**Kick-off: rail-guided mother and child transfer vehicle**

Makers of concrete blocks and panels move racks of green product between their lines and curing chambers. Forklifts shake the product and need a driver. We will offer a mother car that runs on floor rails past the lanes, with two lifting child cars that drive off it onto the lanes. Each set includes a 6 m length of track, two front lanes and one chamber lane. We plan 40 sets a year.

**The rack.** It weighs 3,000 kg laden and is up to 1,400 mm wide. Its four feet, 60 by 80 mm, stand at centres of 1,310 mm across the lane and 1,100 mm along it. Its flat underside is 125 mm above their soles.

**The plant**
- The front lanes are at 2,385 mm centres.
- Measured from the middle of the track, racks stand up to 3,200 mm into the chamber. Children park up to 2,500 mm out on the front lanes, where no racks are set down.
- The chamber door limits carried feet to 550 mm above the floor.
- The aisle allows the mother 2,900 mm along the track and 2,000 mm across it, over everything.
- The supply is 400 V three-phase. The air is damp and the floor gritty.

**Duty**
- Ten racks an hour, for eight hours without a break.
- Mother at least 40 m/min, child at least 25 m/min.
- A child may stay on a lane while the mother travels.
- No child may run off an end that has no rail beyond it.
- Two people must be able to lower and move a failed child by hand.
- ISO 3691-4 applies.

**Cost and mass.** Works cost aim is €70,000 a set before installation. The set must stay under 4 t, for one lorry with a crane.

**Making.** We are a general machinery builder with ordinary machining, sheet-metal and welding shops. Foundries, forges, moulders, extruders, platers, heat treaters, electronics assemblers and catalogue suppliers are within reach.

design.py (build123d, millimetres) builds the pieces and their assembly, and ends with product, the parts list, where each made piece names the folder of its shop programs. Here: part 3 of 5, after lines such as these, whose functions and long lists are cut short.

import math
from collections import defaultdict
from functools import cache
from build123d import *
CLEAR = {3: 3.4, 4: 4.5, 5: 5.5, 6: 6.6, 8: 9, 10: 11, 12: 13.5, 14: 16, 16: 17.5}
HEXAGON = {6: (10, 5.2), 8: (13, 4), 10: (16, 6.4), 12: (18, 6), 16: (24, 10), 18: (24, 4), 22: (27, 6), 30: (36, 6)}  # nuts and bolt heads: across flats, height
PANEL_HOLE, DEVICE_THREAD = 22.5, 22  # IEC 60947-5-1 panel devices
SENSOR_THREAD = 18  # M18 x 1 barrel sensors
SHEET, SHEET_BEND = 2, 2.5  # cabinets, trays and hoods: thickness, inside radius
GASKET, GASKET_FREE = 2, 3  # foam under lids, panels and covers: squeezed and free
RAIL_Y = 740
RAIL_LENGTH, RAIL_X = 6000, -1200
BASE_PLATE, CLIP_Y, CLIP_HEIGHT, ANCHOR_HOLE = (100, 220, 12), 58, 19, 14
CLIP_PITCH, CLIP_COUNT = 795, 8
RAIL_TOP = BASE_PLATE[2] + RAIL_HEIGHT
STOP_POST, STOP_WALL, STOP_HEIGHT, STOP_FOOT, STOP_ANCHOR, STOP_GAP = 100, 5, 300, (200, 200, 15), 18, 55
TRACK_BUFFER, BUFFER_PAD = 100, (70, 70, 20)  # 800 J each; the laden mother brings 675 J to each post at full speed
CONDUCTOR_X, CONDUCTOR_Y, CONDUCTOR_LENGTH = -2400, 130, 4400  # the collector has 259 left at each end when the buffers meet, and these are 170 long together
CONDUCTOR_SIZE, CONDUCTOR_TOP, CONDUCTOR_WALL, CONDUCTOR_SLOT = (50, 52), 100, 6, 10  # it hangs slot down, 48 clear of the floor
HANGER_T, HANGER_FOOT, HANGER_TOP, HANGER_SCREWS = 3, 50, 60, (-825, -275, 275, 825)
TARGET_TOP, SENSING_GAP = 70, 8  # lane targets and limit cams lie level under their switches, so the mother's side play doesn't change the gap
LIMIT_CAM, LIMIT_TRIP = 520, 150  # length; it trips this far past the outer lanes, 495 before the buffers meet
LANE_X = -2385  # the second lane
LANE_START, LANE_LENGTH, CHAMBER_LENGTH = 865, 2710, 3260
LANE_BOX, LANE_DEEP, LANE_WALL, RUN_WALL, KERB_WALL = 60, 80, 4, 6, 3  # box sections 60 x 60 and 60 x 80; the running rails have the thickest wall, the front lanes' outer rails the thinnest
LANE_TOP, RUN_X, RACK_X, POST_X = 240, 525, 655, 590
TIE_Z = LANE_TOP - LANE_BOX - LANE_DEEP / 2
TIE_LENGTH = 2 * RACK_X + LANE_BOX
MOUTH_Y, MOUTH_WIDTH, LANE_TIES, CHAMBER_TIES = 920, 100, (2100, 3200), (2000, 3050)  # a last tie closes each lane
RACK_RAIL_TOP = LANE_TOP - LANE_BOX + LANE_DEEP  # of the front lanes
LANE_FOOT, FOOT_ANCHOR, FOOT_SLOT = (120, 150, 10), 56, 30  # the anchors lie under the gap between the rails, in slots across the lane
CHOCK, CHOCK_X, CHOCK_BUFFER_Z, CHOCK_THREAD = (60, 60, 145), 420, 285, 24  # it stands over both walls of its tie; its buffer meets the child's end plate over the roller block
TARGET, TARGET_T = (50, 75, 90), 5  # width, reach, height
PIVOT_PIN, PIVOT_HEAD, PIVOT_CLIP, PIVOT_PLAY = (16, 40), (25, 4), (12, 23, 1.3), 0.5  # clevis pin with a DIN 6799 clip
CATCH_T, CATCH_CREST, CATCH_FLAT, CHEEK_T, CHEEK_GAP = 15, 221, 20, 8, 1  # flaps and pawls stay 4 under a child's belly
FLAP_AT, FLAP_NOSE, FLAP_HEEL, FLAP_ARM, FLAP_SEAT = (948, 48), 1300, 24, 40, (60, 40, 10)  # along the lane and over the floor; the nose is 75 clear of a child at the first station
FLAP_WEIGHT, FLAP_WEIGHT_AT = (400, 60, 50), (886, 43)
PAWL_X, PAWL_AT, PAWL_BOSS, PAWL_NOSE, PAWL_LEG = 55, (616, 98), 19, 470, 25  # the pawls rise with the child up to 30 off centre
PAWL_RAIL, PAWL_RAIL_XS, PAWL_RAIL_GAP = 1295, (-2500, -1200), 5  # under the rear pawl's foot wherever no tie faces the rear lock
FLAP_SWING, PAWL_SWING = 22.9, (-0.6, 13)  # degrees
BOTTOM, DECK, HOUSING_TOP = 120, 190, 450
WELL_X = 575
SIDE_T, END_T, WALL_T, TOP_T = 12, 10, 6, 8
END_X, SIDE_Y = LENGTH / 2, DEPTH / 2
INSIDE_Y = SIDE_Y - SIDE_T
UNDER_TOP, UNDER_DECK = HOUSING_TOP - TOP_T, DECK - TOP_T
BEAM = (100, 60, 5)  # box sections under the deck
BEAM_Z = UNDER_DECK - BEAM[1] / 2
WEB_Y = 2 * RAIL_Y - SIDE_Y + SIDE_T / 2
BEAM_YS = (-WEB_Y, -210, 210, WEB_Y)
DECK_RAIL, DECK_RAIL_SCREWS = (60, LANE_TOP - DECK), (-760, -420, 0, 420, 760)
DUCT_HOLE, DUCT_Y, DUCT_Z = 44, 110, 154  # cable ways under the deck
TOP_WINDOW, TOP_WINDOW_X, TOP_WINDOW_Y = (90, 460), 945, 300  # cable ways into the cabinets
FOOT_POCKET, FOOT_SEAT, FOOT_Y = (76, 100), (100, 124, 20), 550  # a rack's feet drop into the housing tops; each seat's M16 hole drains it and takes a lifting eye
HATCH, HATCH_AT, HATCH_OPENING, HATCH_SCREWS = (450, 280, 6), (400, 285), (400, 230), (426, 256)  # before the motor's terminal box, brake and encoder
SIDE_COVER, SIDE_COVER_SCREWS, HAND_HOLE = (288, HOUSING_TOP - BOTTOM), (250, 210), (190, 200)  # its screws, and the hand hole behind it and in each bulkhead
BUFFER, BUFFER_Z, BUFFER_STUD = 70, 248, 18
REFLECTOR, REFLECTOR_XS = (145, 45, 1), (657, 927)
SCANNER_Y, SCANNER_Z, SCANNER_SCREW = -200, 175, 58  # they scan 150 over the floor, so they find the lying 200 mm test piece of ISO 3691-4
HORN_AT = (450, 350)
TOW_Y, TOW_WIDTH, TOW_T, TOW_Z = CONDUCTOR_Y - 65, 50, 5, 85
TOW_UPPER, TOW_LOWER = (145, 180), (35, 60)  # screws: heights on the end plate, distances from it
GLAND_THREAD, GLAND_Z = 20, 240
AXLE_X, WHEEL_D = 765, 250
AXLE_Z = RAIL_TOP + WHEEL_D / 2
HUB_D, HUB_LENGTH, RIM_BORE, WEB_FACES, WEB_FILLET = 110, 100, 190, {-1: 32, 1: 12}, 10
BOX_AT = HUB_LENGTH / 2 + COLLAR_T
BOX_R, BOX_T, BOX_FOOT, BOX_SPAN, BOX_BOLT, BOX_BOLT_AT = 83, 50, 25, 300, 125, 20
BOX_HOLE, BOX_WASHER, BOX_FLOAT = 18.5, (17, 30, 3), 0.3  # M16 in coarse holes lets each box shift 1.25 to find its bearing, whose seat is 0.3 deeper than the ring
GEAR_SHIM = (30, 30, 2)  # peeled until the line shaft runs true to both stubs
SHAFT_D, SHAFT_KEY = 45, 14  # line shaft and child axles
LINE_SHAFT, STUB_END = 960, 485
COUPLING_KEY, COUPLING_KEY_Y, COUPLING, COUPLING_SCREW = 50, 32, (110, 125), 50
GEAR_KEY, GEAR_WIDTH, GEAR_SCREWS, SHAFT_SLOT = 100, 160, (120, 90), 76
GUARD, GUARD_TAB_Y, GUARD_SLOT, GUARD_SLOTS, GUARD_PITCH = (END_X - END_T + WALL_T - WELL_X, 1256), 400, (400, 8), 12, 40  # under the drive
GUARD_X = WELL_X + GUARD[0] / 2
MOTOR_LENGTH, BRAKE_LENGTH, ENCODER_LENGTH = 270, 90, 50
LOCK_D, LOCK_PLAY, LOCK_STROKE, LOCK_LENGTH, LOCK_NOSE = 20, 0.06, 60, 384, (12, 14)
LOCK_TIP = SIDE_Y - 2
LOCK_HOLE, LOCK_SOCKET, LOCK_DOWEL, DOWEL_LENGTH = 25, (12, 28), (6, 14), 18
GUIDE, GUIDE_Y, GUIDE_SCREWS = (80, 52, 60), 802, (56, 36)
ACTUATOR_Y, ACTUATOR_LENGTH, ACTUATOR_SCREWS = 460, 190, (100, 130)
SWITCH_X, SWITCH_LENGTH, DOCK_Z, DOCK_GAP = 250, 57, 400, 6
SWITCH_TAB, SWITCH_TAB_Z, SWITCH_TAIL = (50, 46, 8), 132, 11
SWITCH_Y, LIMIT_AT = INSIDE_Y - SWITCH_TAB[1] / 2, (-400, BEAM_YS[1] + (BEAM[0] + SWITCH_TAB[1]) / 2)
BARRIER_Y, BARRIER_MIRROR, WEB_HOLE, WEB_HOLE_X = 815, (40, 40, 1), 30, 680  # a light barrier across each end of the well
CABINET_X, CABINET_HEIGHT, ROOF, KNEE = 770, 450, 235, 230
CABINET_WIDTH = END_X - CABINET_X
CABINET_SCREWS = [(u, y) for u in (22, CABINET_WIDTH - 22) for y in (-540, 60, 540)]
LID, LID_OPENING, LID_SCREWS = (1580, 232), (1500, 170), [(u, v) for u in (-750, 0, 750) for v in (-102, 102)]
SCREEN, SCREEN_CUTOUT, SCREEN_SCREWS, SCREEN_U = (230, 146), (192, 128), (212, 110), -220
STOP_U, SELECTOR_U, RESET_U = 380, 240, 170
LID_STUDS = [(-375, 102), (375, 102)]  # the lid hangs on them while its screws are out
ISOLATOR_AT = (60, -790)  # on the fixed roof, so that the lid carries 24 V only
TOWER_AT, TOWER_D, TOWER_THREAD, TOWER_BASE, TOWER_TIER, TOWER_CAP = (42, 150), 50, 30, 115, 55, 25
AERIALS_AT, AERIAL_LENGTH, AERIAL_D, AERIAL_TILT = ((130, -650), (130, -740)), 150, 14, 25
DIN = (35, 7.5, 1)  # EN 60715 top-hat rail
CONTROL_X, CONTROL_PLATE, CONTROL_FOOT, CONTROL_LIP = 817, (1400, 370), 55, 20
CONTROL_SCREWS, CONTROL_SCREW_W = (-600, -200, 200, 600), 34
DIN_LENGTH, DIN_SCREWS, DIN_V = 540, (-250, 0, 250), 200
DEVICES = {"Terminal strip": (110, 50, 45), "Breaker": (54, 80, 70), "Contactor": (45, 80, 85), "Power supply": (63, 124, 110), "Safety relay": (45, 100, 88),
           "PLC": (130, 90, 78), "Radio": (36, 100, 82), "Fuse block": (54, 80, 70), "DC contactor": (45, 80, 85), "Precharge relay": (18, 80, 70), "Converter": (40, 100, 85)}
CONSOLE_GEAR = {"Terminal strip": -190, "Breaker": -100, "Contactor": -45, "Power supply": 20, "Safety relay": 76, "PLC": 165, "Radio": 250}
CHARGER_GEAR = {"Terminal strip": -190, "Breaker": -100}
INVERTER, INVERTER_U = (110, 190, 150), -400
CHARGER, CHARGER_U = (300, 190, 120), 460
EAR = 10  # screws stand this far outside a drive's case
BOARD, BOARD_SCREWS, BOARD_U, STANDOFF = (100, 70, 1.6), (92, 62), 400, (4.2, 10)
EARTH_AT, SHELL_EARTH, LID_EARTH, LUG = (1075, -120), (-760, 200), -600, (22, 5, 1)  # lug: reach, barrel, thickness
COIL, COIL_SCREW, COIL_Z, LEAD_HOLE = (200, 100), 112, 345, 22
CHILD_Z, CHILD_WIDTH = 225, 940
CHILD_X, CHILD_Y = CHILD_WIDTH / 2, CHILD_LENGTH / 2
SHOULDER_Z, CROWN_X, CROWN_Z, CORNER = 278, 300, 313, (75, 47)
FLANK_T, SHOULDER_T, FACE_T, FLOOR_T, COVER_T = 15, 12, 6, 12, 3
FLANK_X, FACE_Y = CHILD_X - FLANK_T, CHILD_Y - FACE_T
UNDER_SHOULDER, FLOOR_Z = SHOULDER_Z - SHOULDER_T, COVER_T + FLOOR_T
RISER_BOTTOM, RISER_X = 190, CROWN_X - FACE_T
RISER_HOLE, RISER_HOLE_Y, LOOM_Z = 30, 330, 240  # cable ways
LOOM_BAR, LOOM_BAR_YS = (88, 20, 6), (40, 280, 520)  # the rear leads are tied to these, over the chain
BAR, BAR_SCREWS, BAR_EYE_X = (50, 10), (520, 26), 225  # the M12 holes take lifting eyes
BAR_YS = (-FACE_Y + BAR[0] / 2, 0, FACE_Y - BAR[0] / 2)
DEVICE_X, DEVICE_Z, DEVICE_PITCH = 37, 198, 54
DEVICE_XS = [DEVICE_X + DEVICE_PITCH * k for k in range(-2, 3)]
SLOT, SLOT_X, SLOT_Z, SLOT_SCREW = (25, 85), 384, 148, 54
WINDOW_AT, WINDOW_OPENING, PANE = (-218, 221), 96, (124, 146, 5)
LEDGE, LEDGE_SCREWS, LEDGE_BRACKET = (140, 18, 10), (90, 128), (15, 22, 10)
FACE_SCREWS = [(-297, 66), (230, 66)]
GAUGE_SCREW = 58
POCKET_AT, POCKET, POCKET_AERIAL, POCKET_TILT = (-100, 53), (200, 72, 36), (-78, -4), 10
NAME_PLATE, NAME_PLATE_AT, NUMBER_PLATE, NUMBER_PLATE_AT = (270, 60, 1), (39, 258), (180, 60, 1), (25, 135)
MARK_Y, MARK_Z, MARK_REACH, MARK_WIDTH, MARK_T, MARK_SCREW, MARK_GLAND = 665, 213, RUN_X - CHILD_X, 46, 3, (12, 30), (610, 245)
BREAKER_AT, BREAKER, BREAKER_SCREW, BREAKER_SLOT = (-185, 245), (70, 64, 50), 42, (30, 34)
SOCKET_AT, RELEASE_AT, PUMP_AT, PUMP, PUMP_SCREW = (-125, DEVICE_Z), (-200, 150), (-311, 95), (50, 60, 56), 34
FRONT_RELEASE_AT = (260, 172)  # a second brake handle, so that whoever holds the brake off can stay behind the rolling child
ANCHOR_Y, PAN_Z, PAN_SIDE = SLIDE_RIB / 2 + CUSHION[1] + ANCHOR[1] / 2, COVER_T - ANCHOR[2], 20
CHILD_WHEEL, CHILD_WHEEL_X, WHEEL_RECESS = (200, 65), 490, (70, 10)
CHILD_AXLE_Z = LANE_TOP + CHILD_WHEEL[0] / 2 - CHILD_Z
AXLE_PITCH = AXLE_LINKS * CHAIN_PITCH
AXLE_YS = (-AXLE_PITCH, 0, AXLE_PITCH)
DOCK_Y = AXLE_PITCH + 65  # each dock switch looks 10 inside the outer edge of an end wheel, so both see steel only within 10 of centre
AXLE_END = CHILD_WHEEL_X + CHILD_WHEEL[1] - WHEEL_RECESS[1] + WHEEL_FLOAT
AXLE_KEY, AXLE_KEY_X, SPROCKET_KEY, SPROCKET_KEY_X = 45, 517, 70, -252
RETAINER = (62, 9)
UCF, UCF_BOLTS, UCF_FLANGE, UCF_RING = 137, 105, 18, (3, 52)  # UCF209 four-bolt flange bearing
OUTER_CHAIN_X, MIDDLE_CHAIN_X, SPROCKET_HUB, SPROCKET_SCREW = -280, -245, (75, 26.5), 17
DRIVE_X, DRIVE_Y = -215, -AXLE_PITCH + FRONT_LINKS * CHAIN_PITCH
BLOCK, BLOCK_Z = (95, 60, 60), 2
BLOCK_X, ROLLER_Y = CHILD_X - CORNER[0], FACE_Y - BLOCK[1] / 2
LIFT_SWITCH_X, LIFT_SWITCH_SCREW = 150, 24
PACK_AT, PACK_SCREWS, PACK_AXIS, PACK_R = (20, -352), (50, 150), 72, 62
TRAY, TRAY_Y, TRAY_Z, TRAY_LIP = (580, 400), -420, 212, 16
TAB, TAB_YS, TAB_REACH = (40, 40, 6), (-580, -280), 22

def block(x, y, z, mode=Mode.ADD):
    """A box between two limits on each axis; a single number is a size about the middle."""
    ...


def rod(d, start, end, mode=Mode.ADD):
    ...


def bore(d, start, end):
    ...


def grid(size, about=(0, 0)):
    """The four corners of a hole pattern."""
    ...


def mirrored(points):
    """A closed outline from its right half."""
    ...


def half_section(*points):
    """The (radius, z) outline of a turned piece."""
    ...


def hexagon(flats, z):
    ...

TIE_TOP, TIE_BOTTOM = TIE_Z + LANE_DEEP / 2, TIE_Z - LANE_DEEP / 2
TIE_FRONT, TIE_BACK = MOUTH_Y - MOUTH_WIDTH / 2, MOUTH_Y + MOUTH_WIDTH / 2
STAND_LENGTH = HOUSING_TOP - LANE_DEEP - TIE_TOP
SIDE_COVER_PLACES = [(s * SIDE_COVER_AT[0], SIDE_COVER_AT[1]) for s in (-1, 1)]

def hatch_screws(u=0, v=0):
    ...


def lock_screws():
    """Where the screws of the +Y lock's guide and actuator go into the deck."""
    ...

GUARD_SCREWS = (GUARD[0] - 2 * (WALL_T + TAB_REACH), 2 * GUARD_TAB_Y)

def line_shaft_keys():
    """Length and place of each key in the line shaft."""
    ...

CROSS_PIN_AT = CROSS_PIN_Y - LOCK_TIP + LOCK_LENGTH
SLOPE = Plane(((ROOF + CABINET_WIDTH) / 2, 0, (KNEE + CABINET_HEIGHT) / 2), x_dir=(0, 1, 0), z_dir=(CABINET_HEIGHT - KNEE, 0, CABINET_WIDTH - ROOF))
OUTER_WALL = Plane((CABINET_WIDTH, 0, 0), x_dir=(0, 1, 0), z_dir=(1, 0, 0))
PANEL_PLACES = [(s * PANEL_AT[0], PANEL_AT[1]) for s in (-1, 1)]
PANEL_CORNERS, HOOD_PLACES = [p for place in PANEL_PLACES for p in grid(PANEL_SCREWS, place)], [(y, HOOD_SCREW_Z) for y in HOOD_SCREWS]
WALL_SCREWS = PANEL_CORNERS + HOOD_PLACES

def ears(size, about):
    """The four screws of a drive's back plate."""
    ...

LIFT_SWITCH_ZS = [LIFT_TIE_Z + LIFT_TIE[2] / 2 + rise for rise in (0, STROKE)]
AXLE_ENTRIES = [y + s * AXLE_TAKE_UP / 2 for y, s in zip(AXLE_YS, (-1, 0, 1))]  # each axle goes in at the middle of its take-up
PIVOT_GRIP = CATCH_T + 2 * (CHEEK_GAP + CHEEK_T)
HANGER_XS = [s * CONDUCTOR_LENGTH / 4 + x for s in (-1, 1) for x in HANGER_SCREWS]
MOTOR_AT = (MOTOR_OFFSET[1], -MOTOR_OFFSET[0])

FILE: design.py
def make_earth_lug():
    reach, barrel, t = LUG
    with BuildPart() as piece:
        rod(12, (0, 0, 0), (0, 0, t))
        block((0, reach / 2 + 2), barrel - 1, (0, t))
        rod(barrel, (reach / 2, 0, barrel / 2), (reach, 0, barrel / 2))
        bore(6.4, (0, 0, 0), (0, 0, t))
    return piece.part


def make_din_rail():
    width, height, t = DIN
    with BuildPart() as piece:
        with BuildSketch(Plane.YZ):
            Polygon(*mirrored([(13.5, 0), (13.5, height - t), (width / 2, height - t), (width / 2, height), (13.5 - t, height), (13.5 - t, t)]), align=None)
        extrude(amount=DIN_LENGTH / 2, both=True)
        with Locations(*[(u, 0) for u in DIN_SCREWS]):
            Hole(2.3)
    return piece.part


def din_device(name):
    """A case with terminal shoulders above and below, and a sprung foot that hooks under the rail's lips."""
    width, height, depth = DEVICES[name]
    lip, hook = DIN[0] / 2, DIN[1] - DIN[2]
    with BuildPart() as piece:
        with BuildSketch(Plane.YZ):
            Polygon(*mirrored([(lip, DIN[1]), (lip, hook), (lip - 0.6, hook), (lip, 4), (height / 2, 4), (height / 2, 0.7 * depth), (0.3 * height, 0.7 * depth), (0.3 * height, depth)]), align=None)
        extrude(amount=width / 2, both=True)
        count = max(int(width / 15), 1)
        with Locations((0, 0, 0.7 * depth)), GridLocations(width / count, 0.8 * height, count, 2):
            Hole(2.5, 4)
    return piece.part


def drive_case(size):
    """A drive with vents in its front, on a finned back plate with four ears."""
    with BuildPart() as piece:
        block(size[0], size[1] + 4 * EAR, (0, 3))
        block(*size[:2], (0, size[2]))
        with Locations((0, 0, size[2])), GridLocations(size[0] / 10, 1, 8, 1):
            Box(size[0] / 25, 0.6 * size[1], 8, mode=Mode.SUBTRACT)
        with Locations((0, 0, 3)), GridLocations(10, 1, size[0] // 10 - 1, 1):
            Box(7, size[1], size[2] // 4, align=(Align.CENTER, Align.CENTER, Align.MIN), mode=Mode.SUBTRACT)
        for x, y in ears(size, (0, 0)):
            bore(4.6, (x, y, 0), (x, y, 3))
    return piece.part


def eared_case(size, reach, d, ear=4):
    """A small case with a screw ear at each end of X."""
    with BuildPart() as piece:
        block(*size[:2], (0, size[2]))
        fillet(piece.edges().filter_by(Axis.Z), min(size[:2]) / 10)
        block(2 * reach + 2.5 * d, 3 * d, (0, ear))
        for x in (-reach, reach):
            bore(CLEAR[d], (x, 0, 0), (x, 0, ear))
    return piece.part

def make_scanner():
    with BuildPart() as piece:
        add(eared_case((96, 100, 30), SCANNER_SCREW, 6))
        block(96, (0, 50), (0, 100))
        rod(76, (0, 0, 56), (0, -50, 56))
    return piece.part


def make_horn():
    with BuildPart() as piece:
        add(eared_case((96, 100, 45), SCANNER_SCREW, 6))
        revolve(half_section((0, 45), (36, 45), (46, 100), (42, 100), (20, 60), (14, 90), (0, 90)), Axis.Z)
    return piece.part


def make_range_sensor():
    """Its radome fills the slot, so the plate's edges don't narrow its field."""
    with BuildPart() as piece:
        add(eared_case((92, 30, 24), SLOT_SCREW, 4))
        with BuildSketch():
            RectangleRounded(SLOT[1] - 1, SLOT[0] - 1, 3)
        extrude(amount=2 - FACE_T)
    return piece.part


def make_dc_breaker():
    """Its toggle passes the end plate, and takes a padlock."""
    with BuildPart() as piece:
        add(eared_case(BREAKER, BREAKER_SCREW, 4))
        with BuildSketch():
            RectangleRounded(BREAKER_SLOT[0] - 1, BREAKER_SLOT[1] - 1, 3)
        extrude(amount=-FACE_T - 2)
        block(22, (-12, -2), (-FACE_T - 20, 0))
        bore(5, (-11, -7, -FACE_T - 13), (11, -7, -FACE_T - 13))
    return piece.part


def panel_device(kind):
    with BuildPart() as piece:
        rod(DEVICE_THREAD, (0, 0, -46), (0, 0, 0))
        rod(30, (0, 0, 0), (0, 0, 8))
        if kind == "stop":
            revolve(half_section((0, 8), (10, 8), (10, 18), (19, 20), (19, 27), (13, 32), (0, 33)), Axis.Z)
        elif kind == "selector":
            rod(24, (0, 0, 8), (0, 0, 12))
            block(7, 26, (12, 26))
        elif kind == "key":
            rod(20, (0, 0, 8), (0, 0, 13))
            block(2.5, 20, (13, 36))
            block(10, (-48, -6), (29, 31))  # the spare key hangs from the first
        elif kind == "socket":
            rod(27, (0, 0, 8), (0, 0, 24))
        elif kind == "handle":
            rod(10, (0, 0, 8), (0, 0, 28))
            rod(12, (-30, 0, 28), (30, 0, 28))
        elif kind == "isolator":
            block(48, 48, (0, 5))
            block(10, 42, (8, 28))
            bore(7, (-6, 14, 20), (6, 14, 20))  # for a padlock
        else:
            revolve(half_section((0, 8), (12, 8), (12, 12), (8, 16 if kind == "lamp" else 13), (0, 17 if kind == "lamp" else 13)), Axis.Z)
    return piece.part


def make_touch_panel():
    with BuildPart() as piece:
        block(*SCREEN, (0, 9))
        fillet(piece.edges().filter_by(Axis.Z), 5)
        block(154, 86, (8, 9), Mode.SUBTRACT)
        block(SCREEN_CUTOUT[0] - 2, SCREEN_CUTOUT[1] - 2, (-30, 0))
        for x, y in grid(SCREEN_SCREWS):
            bore(4, (x, y, 0), (x, y, 7))
    return piece.part


def make_tower_base():
    with BuildPart() as piece:
        rod(TOWER_THREAD, (0, 0, -16), (0, 0, 0))
        rod(TOWER_D, (0, 0, 0), (0, 0, TOWER_BASE))
    return piece.part


def tower_tier(height):
    with BuildPart() as piece:
        rod(TOWER_D, (0, 0, 0), (0, 0, height))
        chamfer(piece.edges().filter_by(GeomType.CIRCLE), 2)
    return piece.part


def aerial(tilt, foot=40):
    """A rod aerial on a knuckle, which leans toward +X."""
    reach = AERIAL_LENGTH - foot
    with BuildPart() as piece:
        rod(8, (0, 0, -10), (0, 0, 0))
        rod(AERIAL_D, (0, 0, 0), (0, 0, foot))
        rod(AERIAL_D + 2, (0, -AERIAL_D / 2 - 1, foot), (0, AERIAL_D / 2 + 1, foot))
        rod(AERIAL_D - 1, (0, 0, foot), (reach * math.sin(math.radians(tilt)), 0, foot + reach * math.cos(math.radians(tilt))))
    return piece.part


DOCK_REACH = WELL_X + WALL_T - CHILD_WHEEL_X - CHILD_WHEEL[1] - DOCK_GAP  # through the wall toward the child's wheel


def barrel_sensor(tail, nose):
    """Its lock nut bears on z = 0, its thread points to -Z."""
    with BuildPart() as piece:
        rod(SENSOR_THREAD, (0, 0, -tail), (0, 0, nose))
        extrude(hexagon(HEXAGON[18][0], 0), amount=HEXAGON[18][1])
    return piece.part


def make_cover_handle():
    """A ring handle folded down under its arched keeper."""
    with BuildPart() as piece:
        with BuildSketch():
            with Locations((0, -14)):
                RectangleRounded(56, 46, 16)
                RectangleRounded(44, 34, 10, mode=Mode.SUBTRACT)
        extrude(amount=5)
        with BuildSketch(Plane.XZ) as keeper:
            with BuildLine():
                ThreePointArc((-38, 0), (0, 9), (38, 0))
                Line((38, 0), (-38, 0))
            make_face()
        extrude(keeper.sketch, amount=11, both=True)
        rod(8, (0, 0, -12), (0, 0, 0))
    return piece.part


# ---- Where each piece stands, in the order in which it is fitted
# Set screws, and all screws in running gear, drives and lift, go in with medium threadlocker.
X, Y, Z = Vector(1, 0, 0), Vector(0, 1, 0), Vector(0, 0, 1)
HALF_TURN, FLIP = Rot(0, 0, 180), Rot(180, 0, 0)
places, bodies, order = defaultdict(list), defaultdict(list), []
joins, joints, couples, followers, stops, springs, drives, tools, mounted = [], [], [], [], [], [], [], [], []


def at(origin, z=Z, x=X):
    return Plane(origin, x_dir=x, z_dir=z).location


def both(*spots):
    """These places, then the same after half a turn of the vehicle."""
    return [*spots, *[HALF_TURN * spot for spot in spots]]


def on(frame, points, z=0):
    return [frame * Pos(u, v, z) for u, v in points]


def turned(spot, way):
    return [round(v, 6) + 0 for v in (spot * Pos(way)).position - spot.position]


def join(kind, these, those):
    """Joins each of these to its share of those, or the other way round."""
    count = max(len(these), len(those))
    joins.extend([these[k * len(these) // count], those[k * len(those) // count], kind] for k in range(count))


def join_all(kind, these, those):
    joins.extend([a, b, kind] for a in these for b in those)


class Bench:
    """A run of assembly steps. Places are given in its frame, and ways in each piece's own axes."""

    def __init__(self, body, frame=Location(), name=None):
        self.body, self.frame, self.name, self.steps = body, frame, name, []

    def aside(self, name, body=None):
        return Bench(body or self.body, self.frame, name)

    def place(self, piece, spot, body=None):
        places[piece].append(self.frame * spot)
        bodies[body or self.body].append(copy := f"{piece}-{len(places[piece])}")
        return copy

    def move(self, spot, way, travel):
        if isinstance(way, list):
            return {"path": [turned(self.frame * spot, leg) for leg in way]}
        return {"from": turned(self.frame * spot, way), "travel": travel}

    def fit(self, piece, spots, way=Z, travel=60, body=None):
        copies = []
        for spot in spots:
            copies.append(self.place(piece, spot, body))
            move, last = self.move(spot, way, travel), self.steps[-1] if len(copies) > 1 else {}
            if all(last.get(word) == value for word, value in move.items()):
                last["put"].append(copies[-1])
            else:
                self.steps.append({"put": copies[-1:], **move})
        return copies

    def fit_unit(self, spot, parts, way=Z, travel=60):
        """The parts of one bought unit: (piece, body, place in the unit)."""
        copies = [self.place(piece, spot * offset, body) for piece, body, offset in parts]
        self.steps.append({"put": copies, **self.move(spot, way, travel)})
        return copies

    def fit_group(self, group, spot=Location(), way=Z, travel=400):
        order.append({"group": group.name, "steps": group.steps})
        self.steps.append({"put": ["@" + group.name], **self.move(spot, way, travel)})

    def joint(self, name, kind, parent, spot, span=None, **words):
        joints.append({"name": name, "type": kind, "on": parent, "moves": name, "at": list((self.frame * spot).position), "axis": turned(self.frame * spot, Z), **({"range": span} if span else {}), **words})


HERE = Location()


CHEEK_ZS = (CATCH_T / 2 + CHEEK_GAP, -PIVOT_GRIP / 2)  # each pair is welded on with a bar through both holes and a spacer between them


def hang_catch(bench, piece, pivot, way, travel, body):
    catch = bench.fit(piece, [pivot * Pos(0, 0, -CATCH_T / 2)], way, travel, body)
    pin = bench.fit("Pivot pin", [pivot * Pos(0, 0, PIVOT_GRIP / 2)])
    join("snap", bench.fit("Pivot clip", [pivot * Pos(0, 0, -PIVOT_GRIP / 2 - PIVOT_PLAY - PIVOT_CLIP[2])], -X, 30), pin)
    return catch


def fit_flap(lane, frame, name, tie, pin):
    """The weight is welded on once the flap hangs."""
    pivot = frame * at((0, *FLAP_AT), X, Y)
    seat = lane.fit("Flap seat", [frame * Pos(0, TIE_BACK - FLAP_SEAT[1] / 2, TIE_TOP)])
    join("weld", seat + lane.fit("Flap cheek", [pivot * Pos(0, 0, z) for z in CHEEK_ZS], X), [tie])
    flap = hang_catch(lane, "Stop flap", pivot, X, 250, name)
    join("weld", weight := lane.fit("Flap weight", [frame * Pos(0, FLAP_WEIGHT_AT[0], FLAP_WEIGHT_AT[1] - FLAP_WEIGHT[2] / 2)], -Y, 100, body=name), flap)
    lane.joint(name, "hinge", "track", pivot * FLIP, [0, FLAP_SWING])
    stops.extend({"joint": name, "at": end, "between": pair} for end, pair in ((0, flap + seat), (FLAP_SWING, [*weight, tie])))
    followers.append({"joint": name, "between": [*flap, pin], "toward": -1})
    return flap[0]


def lay_lane(track, frame, name, length, pin):
    """That lock pin opens the lane's flap."""
    lane, chamber = track.aside(f"{name} lane"), length == CHAMBER_LENGTH
    tie_ys, middle = (MOUTH_Y, *(CHAMBER_TIES if chamber else LANE_TIES), LANE_START + length - LANE_BOX / 2), LANE_START + length / 2
    rack_z = (HOUSING_TOP if chamber else RACK_RAIL_TOP) - LANE_DEEP / 2
    ties = lane.fit("Mouth tie", [frame * at((0, MOUTH_Y, TIE_Z), X, Y)], Y) + lane.fit("Lane tie", [frame * at((0, y, TIE_Z), X, Y) for y in tie_ys[1:]], Y)
    legs = [(s * POST_X, y) for y in tie_ys for s in (-1, 1)]
    posts = lane.fit("Lane post", on(frame, legs, (TIE_BOTTOM + LANE_FOOT[2]) / 2), -Z)
    feet = lane.fit("Lane foot", on(frame, legs), -Z)
    rails = lane.fit("Chamber rail" if chamber else "Lane rail", [frame * at((s * RUN_X, middle, LANE_TOP - LANE_BOX / 2), Y) for s in (-1, 1)], -Y)
    stands = lane.fit("Rack stand", on(frame, [(s * RACK_X, y) for s in (-1, 1) for y in tie_ys], TIE_TOP + STAND_LENGTH / 2)) if chamber else []
    racks = lane.fit("Chamber rack rail" if chamber else "Rack rail", [frame * at((s * RACK_X, middle, rack_z), Y) for s in (-1, 1)], -Y)
    chocks = lane.fit("Lane chock", on(frame, [(s * CHOCK_X, tie_ys[-1]) for s in (-1, 1)], TIE_TOP))
    target = lane.fit("Lane target", [frame * at((SWITCH_X, TIE_FRONT, TARGET_TOP - TARGET_T), Z, -Y)], X)
    socket = lane.fit("Lock socket", [frame * at((0, TIE_FRONT, BEAM_Z), -Y)])
    for piece, x, z, tubes in (("Rail cap", RUN_X, LANE_TOP - LANE_BOX / 2, rails), ("Tie cap", RACK_X, rack_z, racks)):
        join("weld", lane.fit(piece, [frame * at((s * x, middle + k * length / 2, z), k * Y) for s in (-1, 1) for k in (-1, 1)], travel=5), tubes)
    caps = [cap for y in tie_ys for cap in lane.fit("Mouth cap" if y == MOUTH_Y else "Tie cap", [frame * at((s * TIE_LENGTH / 2, y, TIE_Z), s * X, Y) for s in (-1, 1)], travel=5)]
    for these, those in ((caps, ties), (posts, ties), (feet, posts), (chocks, ties[-1:]), (target + socket, ties[:1])):
        join("weld", these, those)
    join_all("weld", rails, ties)
    if chamber:
        join("weld", stands, ties + ties)
        join("weld", stands, racks)
    else:
        join_all("weld", racks, ties)
    flap = fit_flap(lane, frame, f"{name} flap", ties[0], pin)
    buffers = lane.fit("Lane buffer", [frame * at((s * CHOCK_X, tie_ys[-1] - CHOCK[1] / 2, CHOCK_BUFFER_Z), -Y) for s in (-1, 1)])
    mounted.extend(feet)
    track.fit_group(lane)
    return {"mouth caps": caps[:2], "rail": rails[0], "buffer": buffers[0], "flap": flap}


def hang_conductor(track):
    supply, line = track.aside("conductor"), Pos(CONDUCTOR_X, CONDUCTOR_Y, 0)
    supply.fit_unit(line, [("Conductor rail", "track", HERE), ("Feed box", "track", Pos(-CONDUCTOR_LENGTH / 2, 0, 0)), ("Collector", "travel", Pos(-END_X - CONDUCTOR_X, 0, 0))])
    for s in (-1, 1):
        mounted.extend(supply.fit("Conductor hanger", [line * at((s * CONDUCTOR_LENGTH / 4, 0, 0), Z, Y)], travel=120))
    supply.fit("Hanger screw", on(line, [(x, 0) for x in HANGER_XS], CONDUCTOR_TOP + HANGER_T))
    track.fit_group(supply)


def lay_track():
    track = Bench("track")
    seats = [Pos(RAIL_X + (k - (CLIP_COUNT - 1) / 2) * CLIP_PITCH, s * RAIL_Y, 0) for s in (-1, 1) for k in range(CLIP_COUNT)]
    mounted.extend(track.fit("Base plate", seats))  # the floor anchors belong to the building and are left out
    face = RAIL_LENGTH / 2 + STOP_GAP + TRACK_BUFFER + BUFFER_PAD[2]
    ends = [(RAIL_X + k * (face + STOP_POST / 2), s * RAIL_Y) for k in (-1, 1) for s in (-1, 1)]
    pads = [at((RAIL_X + k * face, s * RAIL_Y, BUFFER_Z), -k * X, Y) for k in (-1, 1) for s in (-1, 1)]
    mounted.extend(feet := track.fit("Stop foot", on(HERE, ends)))
    join("weld", posts := track.fit("Stop post", on(HERE, ends, STOP_FOOT[2] + STOP_HEIGHT / 2)), feet)
    join("weld", track.fit("Post cap", on(HERE, ends, STOP_FOOT[2] + STOP_HEIGHT)), posts)
    join("weld", track.fit("Buffer pad", pads), posts)
    track.fit("Track buffer", [pad * Pos(0, 0, BUFFER_PAD[2]) for pad in pads])
    rails = track.fit("Floor rail", on(HERE, [(RAIL_X, -RAIL_Y), (RAIL_X, RAIL_Y)], BASE_PLATE[2]), travel=350)
    clips = [seat * spot for seat in seats for spot in both(Pos(0, CLIP_Y, BASE_PLATE[2]))]
    join("clamp", track.fit("Rail clip", clips, travel=100), rails)
    track.fit("Clip bolt", [clip * Pos(0, 0, CLIP_HEIGHT) for clip in clips], travel=100)
    hang_conductor(track)
    cams = [at((LIMIT_AT[0] + lane + way * (LIMIT_TRIP + LIMIT_CAM / 2), LIMIT_AT[1], 0), Z, -Y) for lane, way in ((0, 1), (LANE_X, -1))]
    mounted.extend(track.fit("Limit cam", cams, travel=350))
    mounted.extend(track.fit("Pawl rail", [at((x, PAWL_NOSE + PAWL_LEG / 2, 0), Z, -Y) for x in PAWL_RAIL_XS], travel=350))
    lanes = [lay_lane(track, HALF_TURN, "near", LANE_LENGTH, "Lock pin-2"), lay_lane(track, Pos(LANE_X, 0, 0) * HALF_TURN, "next", LANE_LENGTH, "Lock pin-2"),
             lay_lane(track, HERE, "chamber", CHAMBER_LENGTH, "Lock pin-1")]
    # With the mouth ties, the link tie faces the front lock over the whole travel: that pin can run out only into a socket
    join("weld", track.fit("Link tie", [at((LANE_X / 2, -TIE_FRONT - LANE_BOX / 2, TIE_Z), X, Y)], Y, 300), [lanes[0]["mouth caps"][1], lanes[1]["mouth caps"][0]])
    return track, lanes


SWITCH_TABS = [*both(Pos(SWITCH_X, SWITCH_Y, SWITCH_TAB_Z)), Pos(*LIMIT_AT, SWITCH_TAB_Z)]
PAWL_PIVOTS = both(at((PAWL_X, *PAWL_AT), X, Y))


def weld_mother(mother):
    """MAG fillet welds, laid from below."""
    right, left = both(at((WELL_X, 0, 0), X, Y))
    deck = mother.fit("Deck", [Pos(0, 0, UNDER_DECK)])
    beams = mother.fit("Cross beam", [at((0, y, BEAM_Z), X, Y) for y in BEAM_YS], -Y, 100)
    walls = mother.fit("Coil wall", [right]) + mother.fit("Well wall", [left])
    sides = mother.fit("Side plate", both(at((0, -INSIDE_Y, 0), -Y)))
    tops = mother.fit("Housing top", both(Pos(0, 0, UNDER_TOP)))
    webs = mother.fit("Wheel web", both(*[at((0, s * WEB_Y + SIDE_T / 2, 0), -Y) for s in (-1, 1)]), -Y, 350)
    bulkheads = mother.fit("Bulkhead", both(at((0, SIDE_T / 2, 0), -Y)), -Y, 350)
    right, left = both(at((END_X - END_T, 0, 0), X, Y))
    ends = mother.fit("End plate", [right]) + mother.fit("Supply end plate", [left])
    bolts = both(*[Pos(AXLE_X + k * BOX_BOLT, s * (RAIL_Y + way * (BOX_AT + BOX_BOLT_AT)), BOTTOM) for way in (-1, 1) for s in (-1, 1) for k in (-1, 1)])
    pads = mother.fit("Box pad", bolts, -Z)
    tabs = mother.fit("Guard tab", [at((s * (GUARD[0] / 2 - WALL_T - TAB[0] / 2) - GUARD_X, k * GUARD_TAB_Y, BOTTOM), Z, s * X) for s in (1, -1) for k in (-1, 1)], -Z)
    join("weld", tabs, [walls[1], ends[1]])
    join("weld", mother.fit("Foot seat", both(*on(HERE, [(RACK_X, -FOOT_Y), (RACK_X, FOOT_Y)], UNDER_TOP - FOOT_SEAT[2])), [-60 * Z, 150 * X, -300 * Z]), tops)
    join("weld", mother.fit("Switch tab", SWITCH_TABS, -Z), [*sides[::-1], beams[1]])
    cheeks = mother.fit("Pawl cheek", [pivot * Pos(0, 0, z) for pivot in PAWL_PIVOTS for z in CHEEK_ZS], -Y, 100)
    join("weld", cheeks, deck)
    join("weld", cheeks, [beams[3], beams[0]])
    join_all("weld", beams + walls + sides, deck)
    join_all("weld", beams + sides, walls)
    join_all("weld", tops + ends, sides)
    for these, those in ((tops, walls), (ends, tops), *[(ribs, plates) for ribs in (webs, bulkheads) for plates in (walls, tops, ends)],
                         (pads[:4] + pads[8:12], webs), (pads[4:8], sides), (pads[12:], sides[::-1])):
        join("weld", these, those)
    # After painting. The cable bushes grip by small ribs, which aren't drawn
    ways = [(0, BEAM_YS[2]), (SWITCH_X, BEAM_YS[2]), (SWITCH_X, BEAM_YS[3])]
    join("press", mother.fit("Beam bush", both(*[at((x, y - BEAM[0] / 2, BEAM_Z), -Y) for x, y in ways]), travel=110), [beams[k] for k in (2, 2, 3, 1, 1, 0)])
    join("press", mother.fit("Duct bush", both(*[at((WELL_X, s * DUCT_Y, DUCT_Z), -X, Y) for s in (-1, 1)])), walls)
    join("press", mother.fit("Web bush", [at((-WEB_HOLE_X, s * (WEB_Y + SIDE_T / 2), DOCK_Z), s * Y, Z) for s in (1, -1)], [100 * Z, -320 * X]), webs[2:])
    join("press", mother.fit("Wall bush", [at((WELL_X + WALL_T, s * AXLE_PITCH / 2, COIL_Z), X, Y) for s in (-1, 1)], [30 * Z, -320 * Y]), walls[:1])
    return {"sides": sides, "tops": tops, "coil wall": walls[:1]}, bolts


def build_wheelset(mother, name, body, spot, driven):
    bench = mother.aside(name, body)
    stub = bench.fit("Drive stub" if driven else "Idle stub", [spot])
    bench.fit("Wheel key", [spot], X)
    wheel = bench.fit("Mother wheel", [spot], travel=160)
    join("press", wheel, stub)
    bench.fit("Wheel spacer", [spot * Pos(0, 0, HUB_LENGTH / 2)])
    ends, boxes = (("outer", spot, 80), ("inner", spot * FLIP, 260)), {}
    for end, side, reach in ends:
        seat, housed = side * Pos(0, 0, BOX_AT), bench.aside(f"{name} {end} box", "travel")
        # The box lies with its cap face on the anvil, and the bearing is pushed in by its outer ring
        boxes[end] = housed.fit("Axle box", [seat * Rot(0, 0, -90)], -Z)
        rings = housed.fit_unit(seat, [("Roller bearing inner", body, HERE), ("Roller bearing outer", "travel", HERE)], -Z)
        # The stub's far end stands on the anvil, and a sleeve through the box's open mouth presses on the inner ring
        bench.fit_group(housed, seat, travel=reach)
        join("press", rings, stub + boxes[end])  # the outer ring is only a snug H7 fit, free to take up the end float
    # Once both boxes are on, a fork plate beside the wheel backs each while its cap or seal goes in
    for end, side, reach in ends:
        lid = bench.fit("Shaft seal" if driven and end == "inner" else "Box cap", [side * Pos(0, 0, BOX_AT + BOX_T)], travel=reach, body="travel")
        join("press", lid, boxes[end])
    if driven:
        bench.fit("Coupling key", [spot * Pos(0, 0, STUB_END - RAIL_Y + COUPLING_KEY_Y)], X)
    return bench, wheel[0]


GEAR = at((-AXLE_X, SIDE_T / 2 + GEAR_SHIM[2], AXLE_Z), Y, Z)
MOTOR = GEAR * Pos(*MOTOR_AT, GEAR_WIDTH)


def fit_running_gear(mother, bolts):
    axle, line = mother.aside("driven axle", "drive axle"), at((-AXLE_X, 0, AXLE_Z), Y, Z)
    axle.fit("Line shaft", [line])
    for length, z in line_shaft_keys():
        axle.fit("Gear key" if length == GEAR_KEY else "Coupling key", [line * Pos(0, 0, z)], X)
    unit = axle.fit_unit(HERE, [("Travel gear", "travel", GEAR), ("Travel output", "drive axle", GEAR), ("Travel motor", "travel", MOTOR), ("Travel brake", "travel", MOTOR * Pos(0, 0, MOTOR_LENGTH)),
                                ("Travel encoder", "travel", MOTOR * Pos(0, 0, MOTOR_LENGTH + BRAKE_LENGTH))], Y, 520)
    sleeves = [side * Pos(0, 0, (LINE_SHAFT / 2 + STUB_END) / 2) for side in (line, line * FLIP)]
    axle.fit("Coupling", sleeves, travel=100)  # hubs and sleeve are drawn as one piece
    axle.fit("Hub set screw", [hub * at((0, SHAFT_D / 2 + 12, 0), Y) for hub in (GEAR * Pos(0, 0, GEAR_WIDTH + 8), *[sleeve * Pos(0, 0, -COUPLING_SCREW) for sleeve in sleeves])])
    for s, end in ((-1, "front"), (1, "rear")):
        spot = at((-AXLE_X, s * RAIL_Y, AXLE_Z), s * Y, Z)
        wheelset, driven = build_wheelset(mother, f"{end} driven wheelset", "drive axle", spot, True)
        axle.fit_group(wheelset, spot, travel=200)
    axle.fit("Hub set screw", [sleeve * at((0, SHAFT_D / 2 + 12, COUPLING_SCREW), Y) for sleeve in sleeves])
    mother.fit_group(axle, way=-Z)
    mother.joint("drive axle", "hinge", "travel", line)
    couples.append({"follows": "drive axle", "drive": "travel", "between": [driven, "Floor rail-2"], "friction": True})
    for s, end, rail in ((-1, "front", "Floor rail-1"), (1, "rear", "Floor rail-2")):
        spot = at((AXLE_X, s * RAIL_Y, AXLE_Z), s * Y, Z)
        wheelset, wheel = build_wheelset(mother, f"{end} idle wheelset", f"{end} idler", spot, False)
        mother.fit_group(wheelset, way=-Z)
        mother.joint(f"{end} idler", "hinge", "travel", spot)
        couples.append({"follows": f"{end} idler", "drive": "travel", "between": [wheel, rail], "friction": True})
    # Each wheelset is set to the gauge before its bolts are tightened; they then hold 40 kN by friction, and the weight lies on the pads
    mother.fit("Box washer", soles := [bolt * Pos(0, 0, -BOX_FOOT) * FLIP for bolt in bolts])
    mother.fit("Box bolt", [sole * Pos(0, 0, BOX_WASHER[2]) for sole in soles])
    mother.fit("Gear shim", on(GEAR, [(x, y) for y, x in grid(GEAR_SCREWS)], -GEAR_SHIM[2]), -X, 200)
    mother.fit("Gear screw", [GEAR * Pos(x, y, -SIDE_T - GEAR_SHIM[2]) * FLIP for y, x in grid(GEAR_SCREWS)])
    # 2.2 kW at 1430 rpm through 25:1 gives 345 N m, which is 2760 N on the 250 wheels at 750 mm/s.
    drives.append({"joint": "travel", "by": unit[:2], "rated": 2760, "peak": 4100, "speed": 750, "brake": True})


def fit_locks(mother):
    for turn, end, pivot in zip(both(HERE), ("rear", "front"), PAWL_PIVOTS):
        name, axis = f"{end} lock", turn * at((0, 0, BEAM_Z), Y, -X)
        guide, actuator = lock_screws()
        mother.fit("Lock guide", [axis * Pos(0, 0, GUIDE_Y)], -Y, 100)
        mother.fit("Guide screw", [spot * FLIP for spot in on(turn, guide, UNDER_DECK - GUIDE[1])], travel=80)
        unit = mother.fit_unit(axis * Pos(0, 0, ACTUATOR_Y), [("Lock actuator", "travel", HERE), ("Lock rod", name, Rot(0, 0, 90))], -Y, 100)
        mother.fit("Actuator screw", [spot * FLIP for spot in on(turn, actuator, UNDER_DECK - 8)], travel=80)
        heel = axis * Pos(0, 0, LOCK_TIP - LOCK_LENGTH) * Rot(0, 0, 90)
        pin = mother.fit("Lock pin", [heel], travel=LOCK_LENGTH + 30, body=name)
        join("press", mother.fit("Lock dowel", [heel * at((-DOWEL_LENGTH / 2, 0, LOCK_DOWEL[1]), X, Y)], -Z, 80, body=name), pin)
        pawl = hang_catch(mother, "Stop pawl", pivot, -Y, 150, f"{end} pawl")
        join("press", cross := mother.fit("Cross pin", [heel * at((0, -LOCK_D / 2, CROSS_PIN_AT), Y)], travel=110, body=name), pin)
        mother.joint(name, "slide", "travel", heel, [0, LOCK_STROKE])
        stops.extend({"joint": name, "at": end, "between": unit} for end in (0, LOCK_STROKE))
        mother.joint(f"{end} pawl", "hinge", "travel", pivot, list(PAWL_SWING))
        stops.extend({"joint": f"{end} pawl", "at": swing, "between": [*pawl, "Deck-1"]} for swing in PAWL_SWING)
        followers.append({"joint": f"{end} pawl", "between": pawl + cross, "toward": 1})
        drives.append({"joint": name, "by": unit, "rated": 1000, "peak": 1200, "speed": 30, "brake": True})  # its self-locking screw is the brake


def fit_devices(bench, panel, devices):
    """Panel devices from the front, their ring nuts from behind; z = 0 is the panel's face and its thickness follows each place."""
    for piece, spot, thickness in devices:
        bench.fit(piece, [panel * spot])
        bench.fit("Ring nut", [panel * spot * Pos(0, 0, -thickness) * FLIP], travel=70)


def fit_switchgear(bench, face, v, gear):
    rail = bench.fit("DIN rail", [face * Pos(0, v, 0)], travel=120)
    bench.fit("Tapping screw", on(face, [(u, v) for u in DIN_SCREWS], DIN[2]), travel=120)
    for piece, u in gear.items():
        join("snap", bench.fit(piece, [face * Pos(u, v, 0)], travel=120), rail)


def fit_drive_case(bench, face, piece, size, spot):
    bench.fit(piece, on(face, [spot]), travel=120)
    bench.fit("Tapping screw", on(face, ears(size, spot), 3), travel=160)


def fit_board(bench, face, sheet, spot, turn=HERE):
    corners, top = grid(BOARD_SCREWS, spot), STANDOFF[1] - SHEET
    join("press", bench.fit("Standoff", on(face, corners, -SHEET), -Z, 20), sheet)
    bench.fit("Interface board", [face * Pos(*spot, top) * turn], travel=120)
    bench.fit("Board screw", on(face, corners, top + BOARD[2]), travel=120)


def fit_earth_stud(bench, spot, sheet):
    """The sheet is masked bare under the lug."""
    join("press", bench.fit("Earth stud", [spot], -Z, 20), sheet)
    bench.fit("Earth lug", [spot * Pos(0, 0, SHEET)], travel=20)
    bench.fit("Earth nut", [spot * Pos(0, 0, SHEET + LUG[2])], travel=20)


CABINETS = dict(zip(("charger", "console"), both(Pos(CABINET_X, 0, HOUSING_TOP))))
CONTROL_FACES = dict(zip(CABINETS, both(at((CONTROL_X, 0, HOUSING_TOP), X, Y))))


def fit_cabinet(mother, kind, top):
    corner, face, console = CABINETS[kind], CONTROL_FACES[kind], kind == "console"
    foot = corner * Pos(CONTROL_X - CABINET_X, 0, 0)
    join("glue", mother.fit(f"{kind.title()} gland plate", [Pos((-1 if console else 1) * TOP_WINDOW_X, 0, HOUSING_TOP)]), [top])
    sheet = mother.fit("Console plate" if console else "Charger plate", [foot])
    mother.fit("Plate screw", [*on(foot, [(CONTROL_SCREW_W, y) for y in CONTROL_SCREWS], SHEET)], travel=400)
    earth = corner * Pos(EARTH_AT[0] - CABINET_X, EARTH_AT[1], 0) * HALF_TURN
    mother.fit("Earth lug", [earth])
    mother.fit("Earth screw", [earth * Pos(0, 0, LUG[2])])
    fit_switchgear(mother, face, DIN_V, CONSOLE_GEAR if console else CHARGER_GEAR)
    if console:
        fit_drive_case(mother, face, "Inverter", INVERTER, (INVERTER_U, DIN_V))
        fit_board(mother, face, sheet, (BOARD_U, DIN_V))
    else:
        fit_drive_case(mother, face, "Charger", CHARGER, (CHARGER_U, DIN_V))

    shell, slope, wall = mother.aside(f"{kind} cabinet"), corner * SLOPE.location, corner * OUTER_WALL.location
    halves = shell.fit("Console back" if console else "Cabinet back", [corner]) + shell.fit("Cabinet front", [corner], X)
    ends = shell.fit("Right cabinet end", [corner * at((0, SHEET - SIDE_Y, 0), -Y)]) + shell.fit("Left cabinet end", [corner * at((0, SIDE_Y - SHEET, 0), Y, -X)])
    join("weld", halves[:1], halves[1:])  # TIG seams, ground flush
    join_all("weld", ends, halves)
    join("press", shell.fit("Floor nut", on(corner, CABINET_SCREWS[:3], SHEET), [20 * Z, 100 * X, -60 * Z]), halves[:1])
    join("press", shell.fit("Floor nut", on(corner, CABINET_SCREWS[3:], SHEET), [20 * Z, -100 * X, -60 * Z]), halves[1:])
    join("press", shell.fit("Panel nut", [spot * FLIP for spot in on(slope, LID_SCREWS, -SHEET) + on(wall, WALL_SCREWS, -SHEET)], travel=15), halves[1:])
    join("press", shell.fit("Lid stud", on(slope, LID_STUDS, -SHEET), -Z, 20), halves[1:])
    join("glue", shell.fit("Lid gasket", [slope]) + shell.fit("Panel gasket", on(wall, PANEL_PLACES)), halves[1:])
    fit_earth_stud(shell, corner * at((0, *SHELL_EARTH), X, -Z), halves[:1])
    if console:
        tower, *aerials = on(corner, [TOWER_AT, *AERIALS_AT], CABINET_HEIGHT)
        tiers = [(piece, "travel", Pos(0, 0, TOWER_BASE + k * TOWER_TIER)) for k, piece in enumerate(("Green tier", "Amber tier", "Red tier", "Tower cap"))]
        shell.fit_unit(tower, [("Tower base", "travel", HERE), *tiers])
        shell.fit("Tower nut", [tower * Pos(0, 0, -SHEET) * FLIP], [30 * Z, 100 * X, CABINET_HEIGHT * Z])
        fit_devices(shell, corner, [("Main switch", Pos(*ISOLATOR_AT, CABINET_HEIGHT), SHEET)])
        for piece, spot in zip(("Aerial", "Leaning aerial"), aerials):
            shell.fit(piece, [spot])
            shell.fit("Stud nut", [spot * Pos(0, 0, -SHEET) * FLIP], travel=30)
    mother.fit_group(shell, travel=460)
    mother.fit("Cabinet screw", [spot * FLIP for spot in on(corner, CABINET_SCREWS, -TOP_T)], travel=350)

    lid, slope = mother.aside(f"{kind} lid"), slope * Pos(0, 0, GASKET)
    fit_earth_stud(lid, slope * Pos(LID_EARTH, 0, SHEET) * FLIP, lid.fit("Console lid" if console else "Charger lid", [slope]))
    devices = {"Stop button": STOP_U, **({"Selector": SELECTOR_U, "Start button": RESET_U} if console else {})}
    fit_devices(lid, slope * Pos(0, 0, SHEET), [(piece, Pos(u, 0, 0), SHEET) for piece, u in devices.items()])
    if console:
        lid.fit("Touch panel", [slope * Pos(SCREEN_U, 0, SHEET)])
        lid.fit("Screen screw", [spot * FLIP for spot in on(slope, grid(SCREEN_SCREWS, (SCREEN_U, 0)))])
    mother.fit_group(lid, slope, travel=100)
    mother.fit("Service panel", on(wall, PANEL_PLACES, GASKET))
    mother.fit("End hood", [corner * Pos(CABINET_WIDTH, 0, 0)], X, 100)
    mother.fit("Panel screw", on(slope, LID_SCREWS, SHEET) + on(wall, PANEL_CORNERS, GASKET + SHEET) + on(wall, HOOD_PLACES, SHEET), travel=80)


def fit_eared(bench, piece, spots, screw, reach, travel=60, way=Z):
    bench.fit(piece, spots, way, travel)
    bench.fit(screw, [spot * Pos(s * reach, 0, 4) for spot in spots for s in (-1, 1)], travel=travel)


HATCH_PLACE = at((-END_X, *HATCH_AT), -X, -Y)
SCANNERS = [at((s * END_X, SCANNER_Y, SCANNER_Z), s * X, s * Y) for s in (1, -1)]
HORN = at((-END_X - HATCH[2], *HORN_AT), -X, -Y)
SENDERS = [at((WELL_X, s * AXLE_PITCH / 2, COIL_Z), -X, Y) for s in (-1, 1)]

def build_mother(track):
    mother = Bench("travel", name="mother")
    frame, bolts = weld_mother(mother)
    mother.fit("Deck rail", both(Pos(RUN_X, 0, DECK)), travel=300)
    mother.fit("Rail screw", both(*[Pos(RUN_X, y, UNDER_DECK) * FLIP for y in DECK_RAIL_SCREWS]), travel=100)
    fit_locks(mother)
    mother.fit("Dock switch", [at((WELL_X + WALL_T, s * DOCK_Y, DOCK_Z), X, Y) for s in (-1, 1)], [30 * Z, -320 * Y])
    for s in (-1, 1):
        mother.fit("Light barrier", [at((-WELL_X - WALL_T, s * BARRIER_Y, DOCK_Z), -X, Z)], [30 * Z, s * (RAIL_Y - BARRIER_Y) * Y, -320 * X])
        join("glue", mother.fit("Barrier mirror", [at((WELL_X, s * BARRIER_Y, DOCK_Z), -X, Y)]), frame["coil wall"])
    mother.fit("Lane switch", [tab * FLIP for tab in SWITCH_TABS[:2]])
    mother.fit("Limit switch", [SWITCH_TABS[2] * FLIP])
    for kind, top in zip(CABINETS, frame["tops"]):
        fit_cabinet(mother, kind, top)
    fit_running_gear(mother, bolts)
    mother.fit("Drive guard", [Pos(-GUARD_X, 0, BOTTOM - SHEET)], -Z)
    mother.fit("Tray screw", [spot * FLIP for spot in on(Pos(-GUARD_X, 0, 0), grid(GUARD_SCREWS), BOTTOM - SHEET)])
    mother.fit("Buffer", buffers := both(*[at((END_X, s * RAIL_Y, BUFFER_Z), X, Y) for s in (-1, 1)]))
    mother.fit("Buffer nut", [spot * Pos(0, 0, -END_T) * FLIP for spot in buffers], travel=30)
    mother.fit("Drive hatch", [HATCH_PLACE])
    mother.fit("Case screw", on(HATCH_PLACE, hatch_screws(), HATCH[2]))
    fit_eared(mother, "Scanner", SCANNERS, "Case screw", SCANNER_SCREW, 120)
    fit_eared(mother, "Horn", [HORN], "Case screw", SCANNER_SCREW, 120)
    fit_eared(mother, "Sending coil", SENDERS, "Case screw", COIL_SCREW)
    mother.fit("Supply gland", [at((-END_X, TOW_Y, GLAND_Z), -X, Y)])
    sides = both(at((0, -SIDE_Y, 0), -Y))
    covers = mother.fit("Side cover", spots := [spot for side in sides for spot in on(side, SIDE_COVER_PLACES)])
    mother.fit("Panel screw", [screw for spot in spots for screw in on(spot, grid(SIDE_COVER_SCREWS), SHEET)])
    for x, z, plates in zip(REFLECTOR_XS, (0, SHEET), (frame["sides"], covers)):
        join("glue", mother.fit("Reflector", [side * Pos(s * x, HOUSING_TOP - REFLECTOR[1] / 2, z) for side in sides for s in (-1, 1)]), plates)
    track.fit_group(mother)
    arm = at((-END_X, TOW_Y, TOW_Z), Z, -X)
    # The towing head floats 10 mm each way on the collector; both are drawn as one piece
    track.fit("Tow arm", [arm], [22 * Z, 200 * X], body="travel")
    track.fit("Tow screw", [*[arm * at((TOW_T, 0, z - TOW_Z), X, Y) for z in TOW_UPPER], *on(arm, [(x, 0) for x in TOW_LOWER], TOW_T)], travel=100, body="travel")
    reach = RAIL_LENGTH / 2 + STOP_GAP - END_X - BUFFER
    track.joint("travel", "slide", "track", at((0, 0, RAIL_TOP), X, Y), [RAIL_X - reach, RAIL_X + reach])
    stops.extend([{"joint": "travel", "at": RAIL_X - reach, "between": ["Buffer-4", "Track buffer-1"]}, {"joint": "travel", "at": RAIL_X + reach, "between": ["Buffer-1", "Track buffer-3"]}])


FRONT, REAR = both(at((0, -CHILD_Y, 0), -Y))
TRAY_FACE = Pos(0, TRAY_Y, TRAY_Z + SHEET)
DRIVE = at((DRIVE_X, DRIVE_Y, CHILD_AXLE_Z), X, Z)
PACK = Pos(*PACK_AT, FLOOR_Z)
DIVIDER_Z = PACK_AXIS + PACK_R + 1
BRACKETS = [at((-CHILD_X, s * MARK_Y, MARK_Z), Z, -X) for s in (-1, 1)]


def inside(face, u, v, turn=0):
    """A place on the inner side of an end plate."""
    return face * Pos(u, v, -FACE_T) * FLIP * Rot(0, 0, turn)


def weld_child(child):
    """MAG fillet welds, laid from inside."""
    floors = child.fit("Drive floor", [Pos(0, 0, COVER_T)]) + child.fit("Battery floor", [Pos(0, 0, COVER_T)])
    right, left = both(at((FLANK_X, 0, 0), X, Y))
    flanks = child.fit("Coil flank", [right]) + child.fit("Sensor flank", [left])
    blocks = child.fit("Roller block", both(*[Pos(BLOCK_X, s * ROLLER_Y, BLOCK_Z) for s in (-1, 1)]), -Z)
    faces = child.fit("Front face", [FRONT * Pos(0, 0, -FACE_T)]) + child.fit("Rear face", [REAR * Pos(0, 0, -FACE_T)])
    pocket = child.fit("Aerial pocket", [FRONT * Pos(*POCKET_AT, -FACE_T - POCKET[2])], -Z)
    shoulders = child.fit("Shoulder", both(Pos(0, 0, UNDER_SHOULDER)))
    risers = child.fit("Riser", both(at((RISER_X, 0, (RISER_BOTTOM + CROWN_Z) / 2), X, Y)), Y, 150)
    tabs = child.fit("Tray tab", [at((s * (RISER_X - TAB[0] / 2), y, TRAY_Z - TAB[2]), Z, s * X) for s in (1, -1) for y in TAB_YS], travel=150)
    bars = child.fit("Cover bar", [Pos(0, y, CROWN_Z - BAR[1]) for y in BAR_YS])
    anchors = child.fit("Buffer anchor", on(HERE, [(0, -ANCHOR_Y), (0, ANCHOR_Y)], PAN_Z), -Z)
    brackets = child.fit("Ledge bracket", [FRONT * at((WINDOW_AT[0] + (s * LEDGE_SCREWS[0] + LEDGE_BRACKET[2]) / 2, WINDOW_AT[1] - PANE[1] / 2, 0), -X, Z) for s in (-1, 1)], X)
    looms = child.fit("Loom bar", on(HERE, [(LOOM_BAR[0] / 2 - RISER_X, y) for y in LOOM_BAR_YS], LOOM_Z - LOOM_BAR[2] - 3), travel=100)
    join_all("weld", floors + faces, flanks)
    join_all("weld", shoulders + risers, faces)
    join_all("weld", bars, risers)
    for these, those in ((blocks, flanks), (blocks, faces + faces[::-1]), (pocket, faces[:1]), (shoulders, flanks), (risers, shoulders), (tabs, risers),
                         (anchors, floors), (brackets, faces[:1]), (bars[::2], faces), (looms, risers[1:])):
        join("weld", these, those)
    ways = [(1, 0), (-1, -RISER_HOLE_Y), (-1, RISER_HOLE_Y)]
    join("press", child.fit("Riser bush", [at((s * RISER_X, y, LOOM_Z), -s * X, Y) for s, y in ways]), [risers[0], risers[1], risers[1]])
    join("press", child.fit("Flank bush", [at((FLANK_X, s * AXLE_PITCH / 2, COIL_Z - CHILD_Z), -X, Y) for s in (-1, 1)], [240 * Z, -230 * Y]), flanks[:1])
    return faces, bars, anchors


def dress_ends(child, front):
    join("glue", child.fit("Name plate", on(FRONT, [NAME_PLATE_AT])) + child.fit("Number plate", on(FRONT, [NUMBER_PLATE_AT])), front)
    row = zip(("Stop button", "Key switch", "Selector", "Start button", "Run lamp"), DEVICE_XS)
    fit_devices(child, FRONT, [(piece, Pos(x, DEVICE_Z, 0), FACE_T) for piece, x in row])
    fit_devices(child, FRONT, [("Brake release", Pos(*FRONT_RELEASE_AT, 0), FACE_T)])
    fit_devices(child, REAR, [(piece, Pos(*spot, 0), FACE_T) for piece, spot in (("Stop button", (DEVICE_XS[0], DEVICE_Z)), ("Charging socket", SOCKET_AT), ("Brake release", RELEASE_AT))])
    fit_eared(child, "DC breaker", [inside(REAR, *BREAKER_AT)], "Sensor screw", BREAKER_SCREW, way=[100 * Z, -150 * Y])
    fit_eared(child, "Hand pump", [inside(REAR, *PUMP_AT)], "Plate screw", PUMP_SCREW, way=[100 * Z, 160 * Y])
    child.fit("Cover screw", on(FRONT, FACE_SCREWS))  # they blank two spare fixing holes
    fit_eared(child, "Range sensor", [inside(face, s * SLOT_X, SLOT_Z, 90) for face in (FRONT, REAR) for s in (-1, 1)], "Sensor screw", SLOT_SCREW, way=[100 * Z, 230 * X])
    fit_eared(child, "Battery gauge", [inside(FRONT, *WINDOW_AT)], "Screen screw", GAUGE_SCREW)
    fit_eared(child, "Lift switch", [inside(REAR, LIFT_SWITCH_X, z) for z in LIFT_SWITCH_ZS], "Sensor screw", LIFT_SWITCH_SCREW)
    window = FRONT * Pos(*WINDOW_AT, 0)
    child.fit("Window pane", [window])
    child.fit("Window ledge", on(window, [(0, s * LEDGE_SCREWS[1] / 2) for s in (-1, 1)], PANE[2]))
    child.fit("Ledge screw", on(window, grid(LEDGE_SCREWS), PANE[2] + LEDGE[2]))
    foot = FRONT * Pos(*POCKET_AT, -FACE_T - POCKET[2]) * Pos(*POCKET_AERIAL, 0) * Rot(0, 0, -POCKET_TILT)
    child.fit("Pocket aerial", [foot], travel=80)
    child.fit("Stud nut", [foot * Pos(0, 0, -SHEET) * FLIP])


def build_axle(child, name, y, chain_xs):
    """An end axle goes in at the middle of its slots and is screwed to take-up plates; the middle one is screwed to the flanks."""
    bench, line = child.aside(f"{name} set", name), at((0, y, CHILD_AXLE_Z), X, Z)
    bench.fit("Driven axle", [line])
    bench.fit("Sprocket key", [line * Pos(0, 0, SPROCKET_KEY_X)], X)
    sprockets, wheels = [], []
    for x in chain_xs:
        sprockets += bench.fit("Axle sprocket", [line * Pos(0, 0, x)], -Z, 350)
        bench.fit("Axle sprocket screw", [line * at((0, SHAFT_D / 2 + 12, x + SPROCKET_SCREW), Y)])
    for side in (line, line * FLIP):
        seat = side * Pos(0, 0, FLANK_X) * FLIP
        bench.fit_unit(seat, [("Flange housing", child.body, HERE), ("Flange bearing ring", name, HERE)], -Z, 160)
        bench.fit("Bearing set screw", [seat * at((0, SHAFT_D / 2 + 8, UCF_RING[1] - 7), Y)])
        bench.fit("Axle sleeve", [side * Pos(0, 0, FLANK_X - UCF_RING[0])], travel=110)
        bench.fit("Axle key", [side * Pos(0, 0, AXLE_KEY_X)], X)
        wheels += bench.fit("Child wheel", [side * Pos(0, 0, CHILD_WHEEL_X)], travel=80)
        bench.fit("Wheel retainer", [side * Pos(0, 0, AXLE_END)])
        bench.fit("Retainer screw", [side * Pos(0, 0, AXLE_END + RETAINER[1])])
    child.fit_group(bench, way=[(AXLE_ENTRIES[AXLE_YS.index(y)] - y) * Y, -260 * Z] if y else -Z, travel=260)
    if y:
        child.fit("Take-up plate", [at((s * CHILD_X, y, CHILD_AXLE_Z), s * X, s * Y) for s in (1, -1)], Y, 280)
    screws = [spot for side in (line, line * FLIP) for spot in on(side * Pos(0, 0, FLANK_X) * FLIP, grid((UCF_BOLTS, UCF_BOLTS)), UCF_FLANGE)]
    child.fit("Take-up screw" if y else "Bearing screw", screws, [290 * Z, 300 * X])
    child.joint(name, "hinge", child.body, line)
    return wheels, sprockets
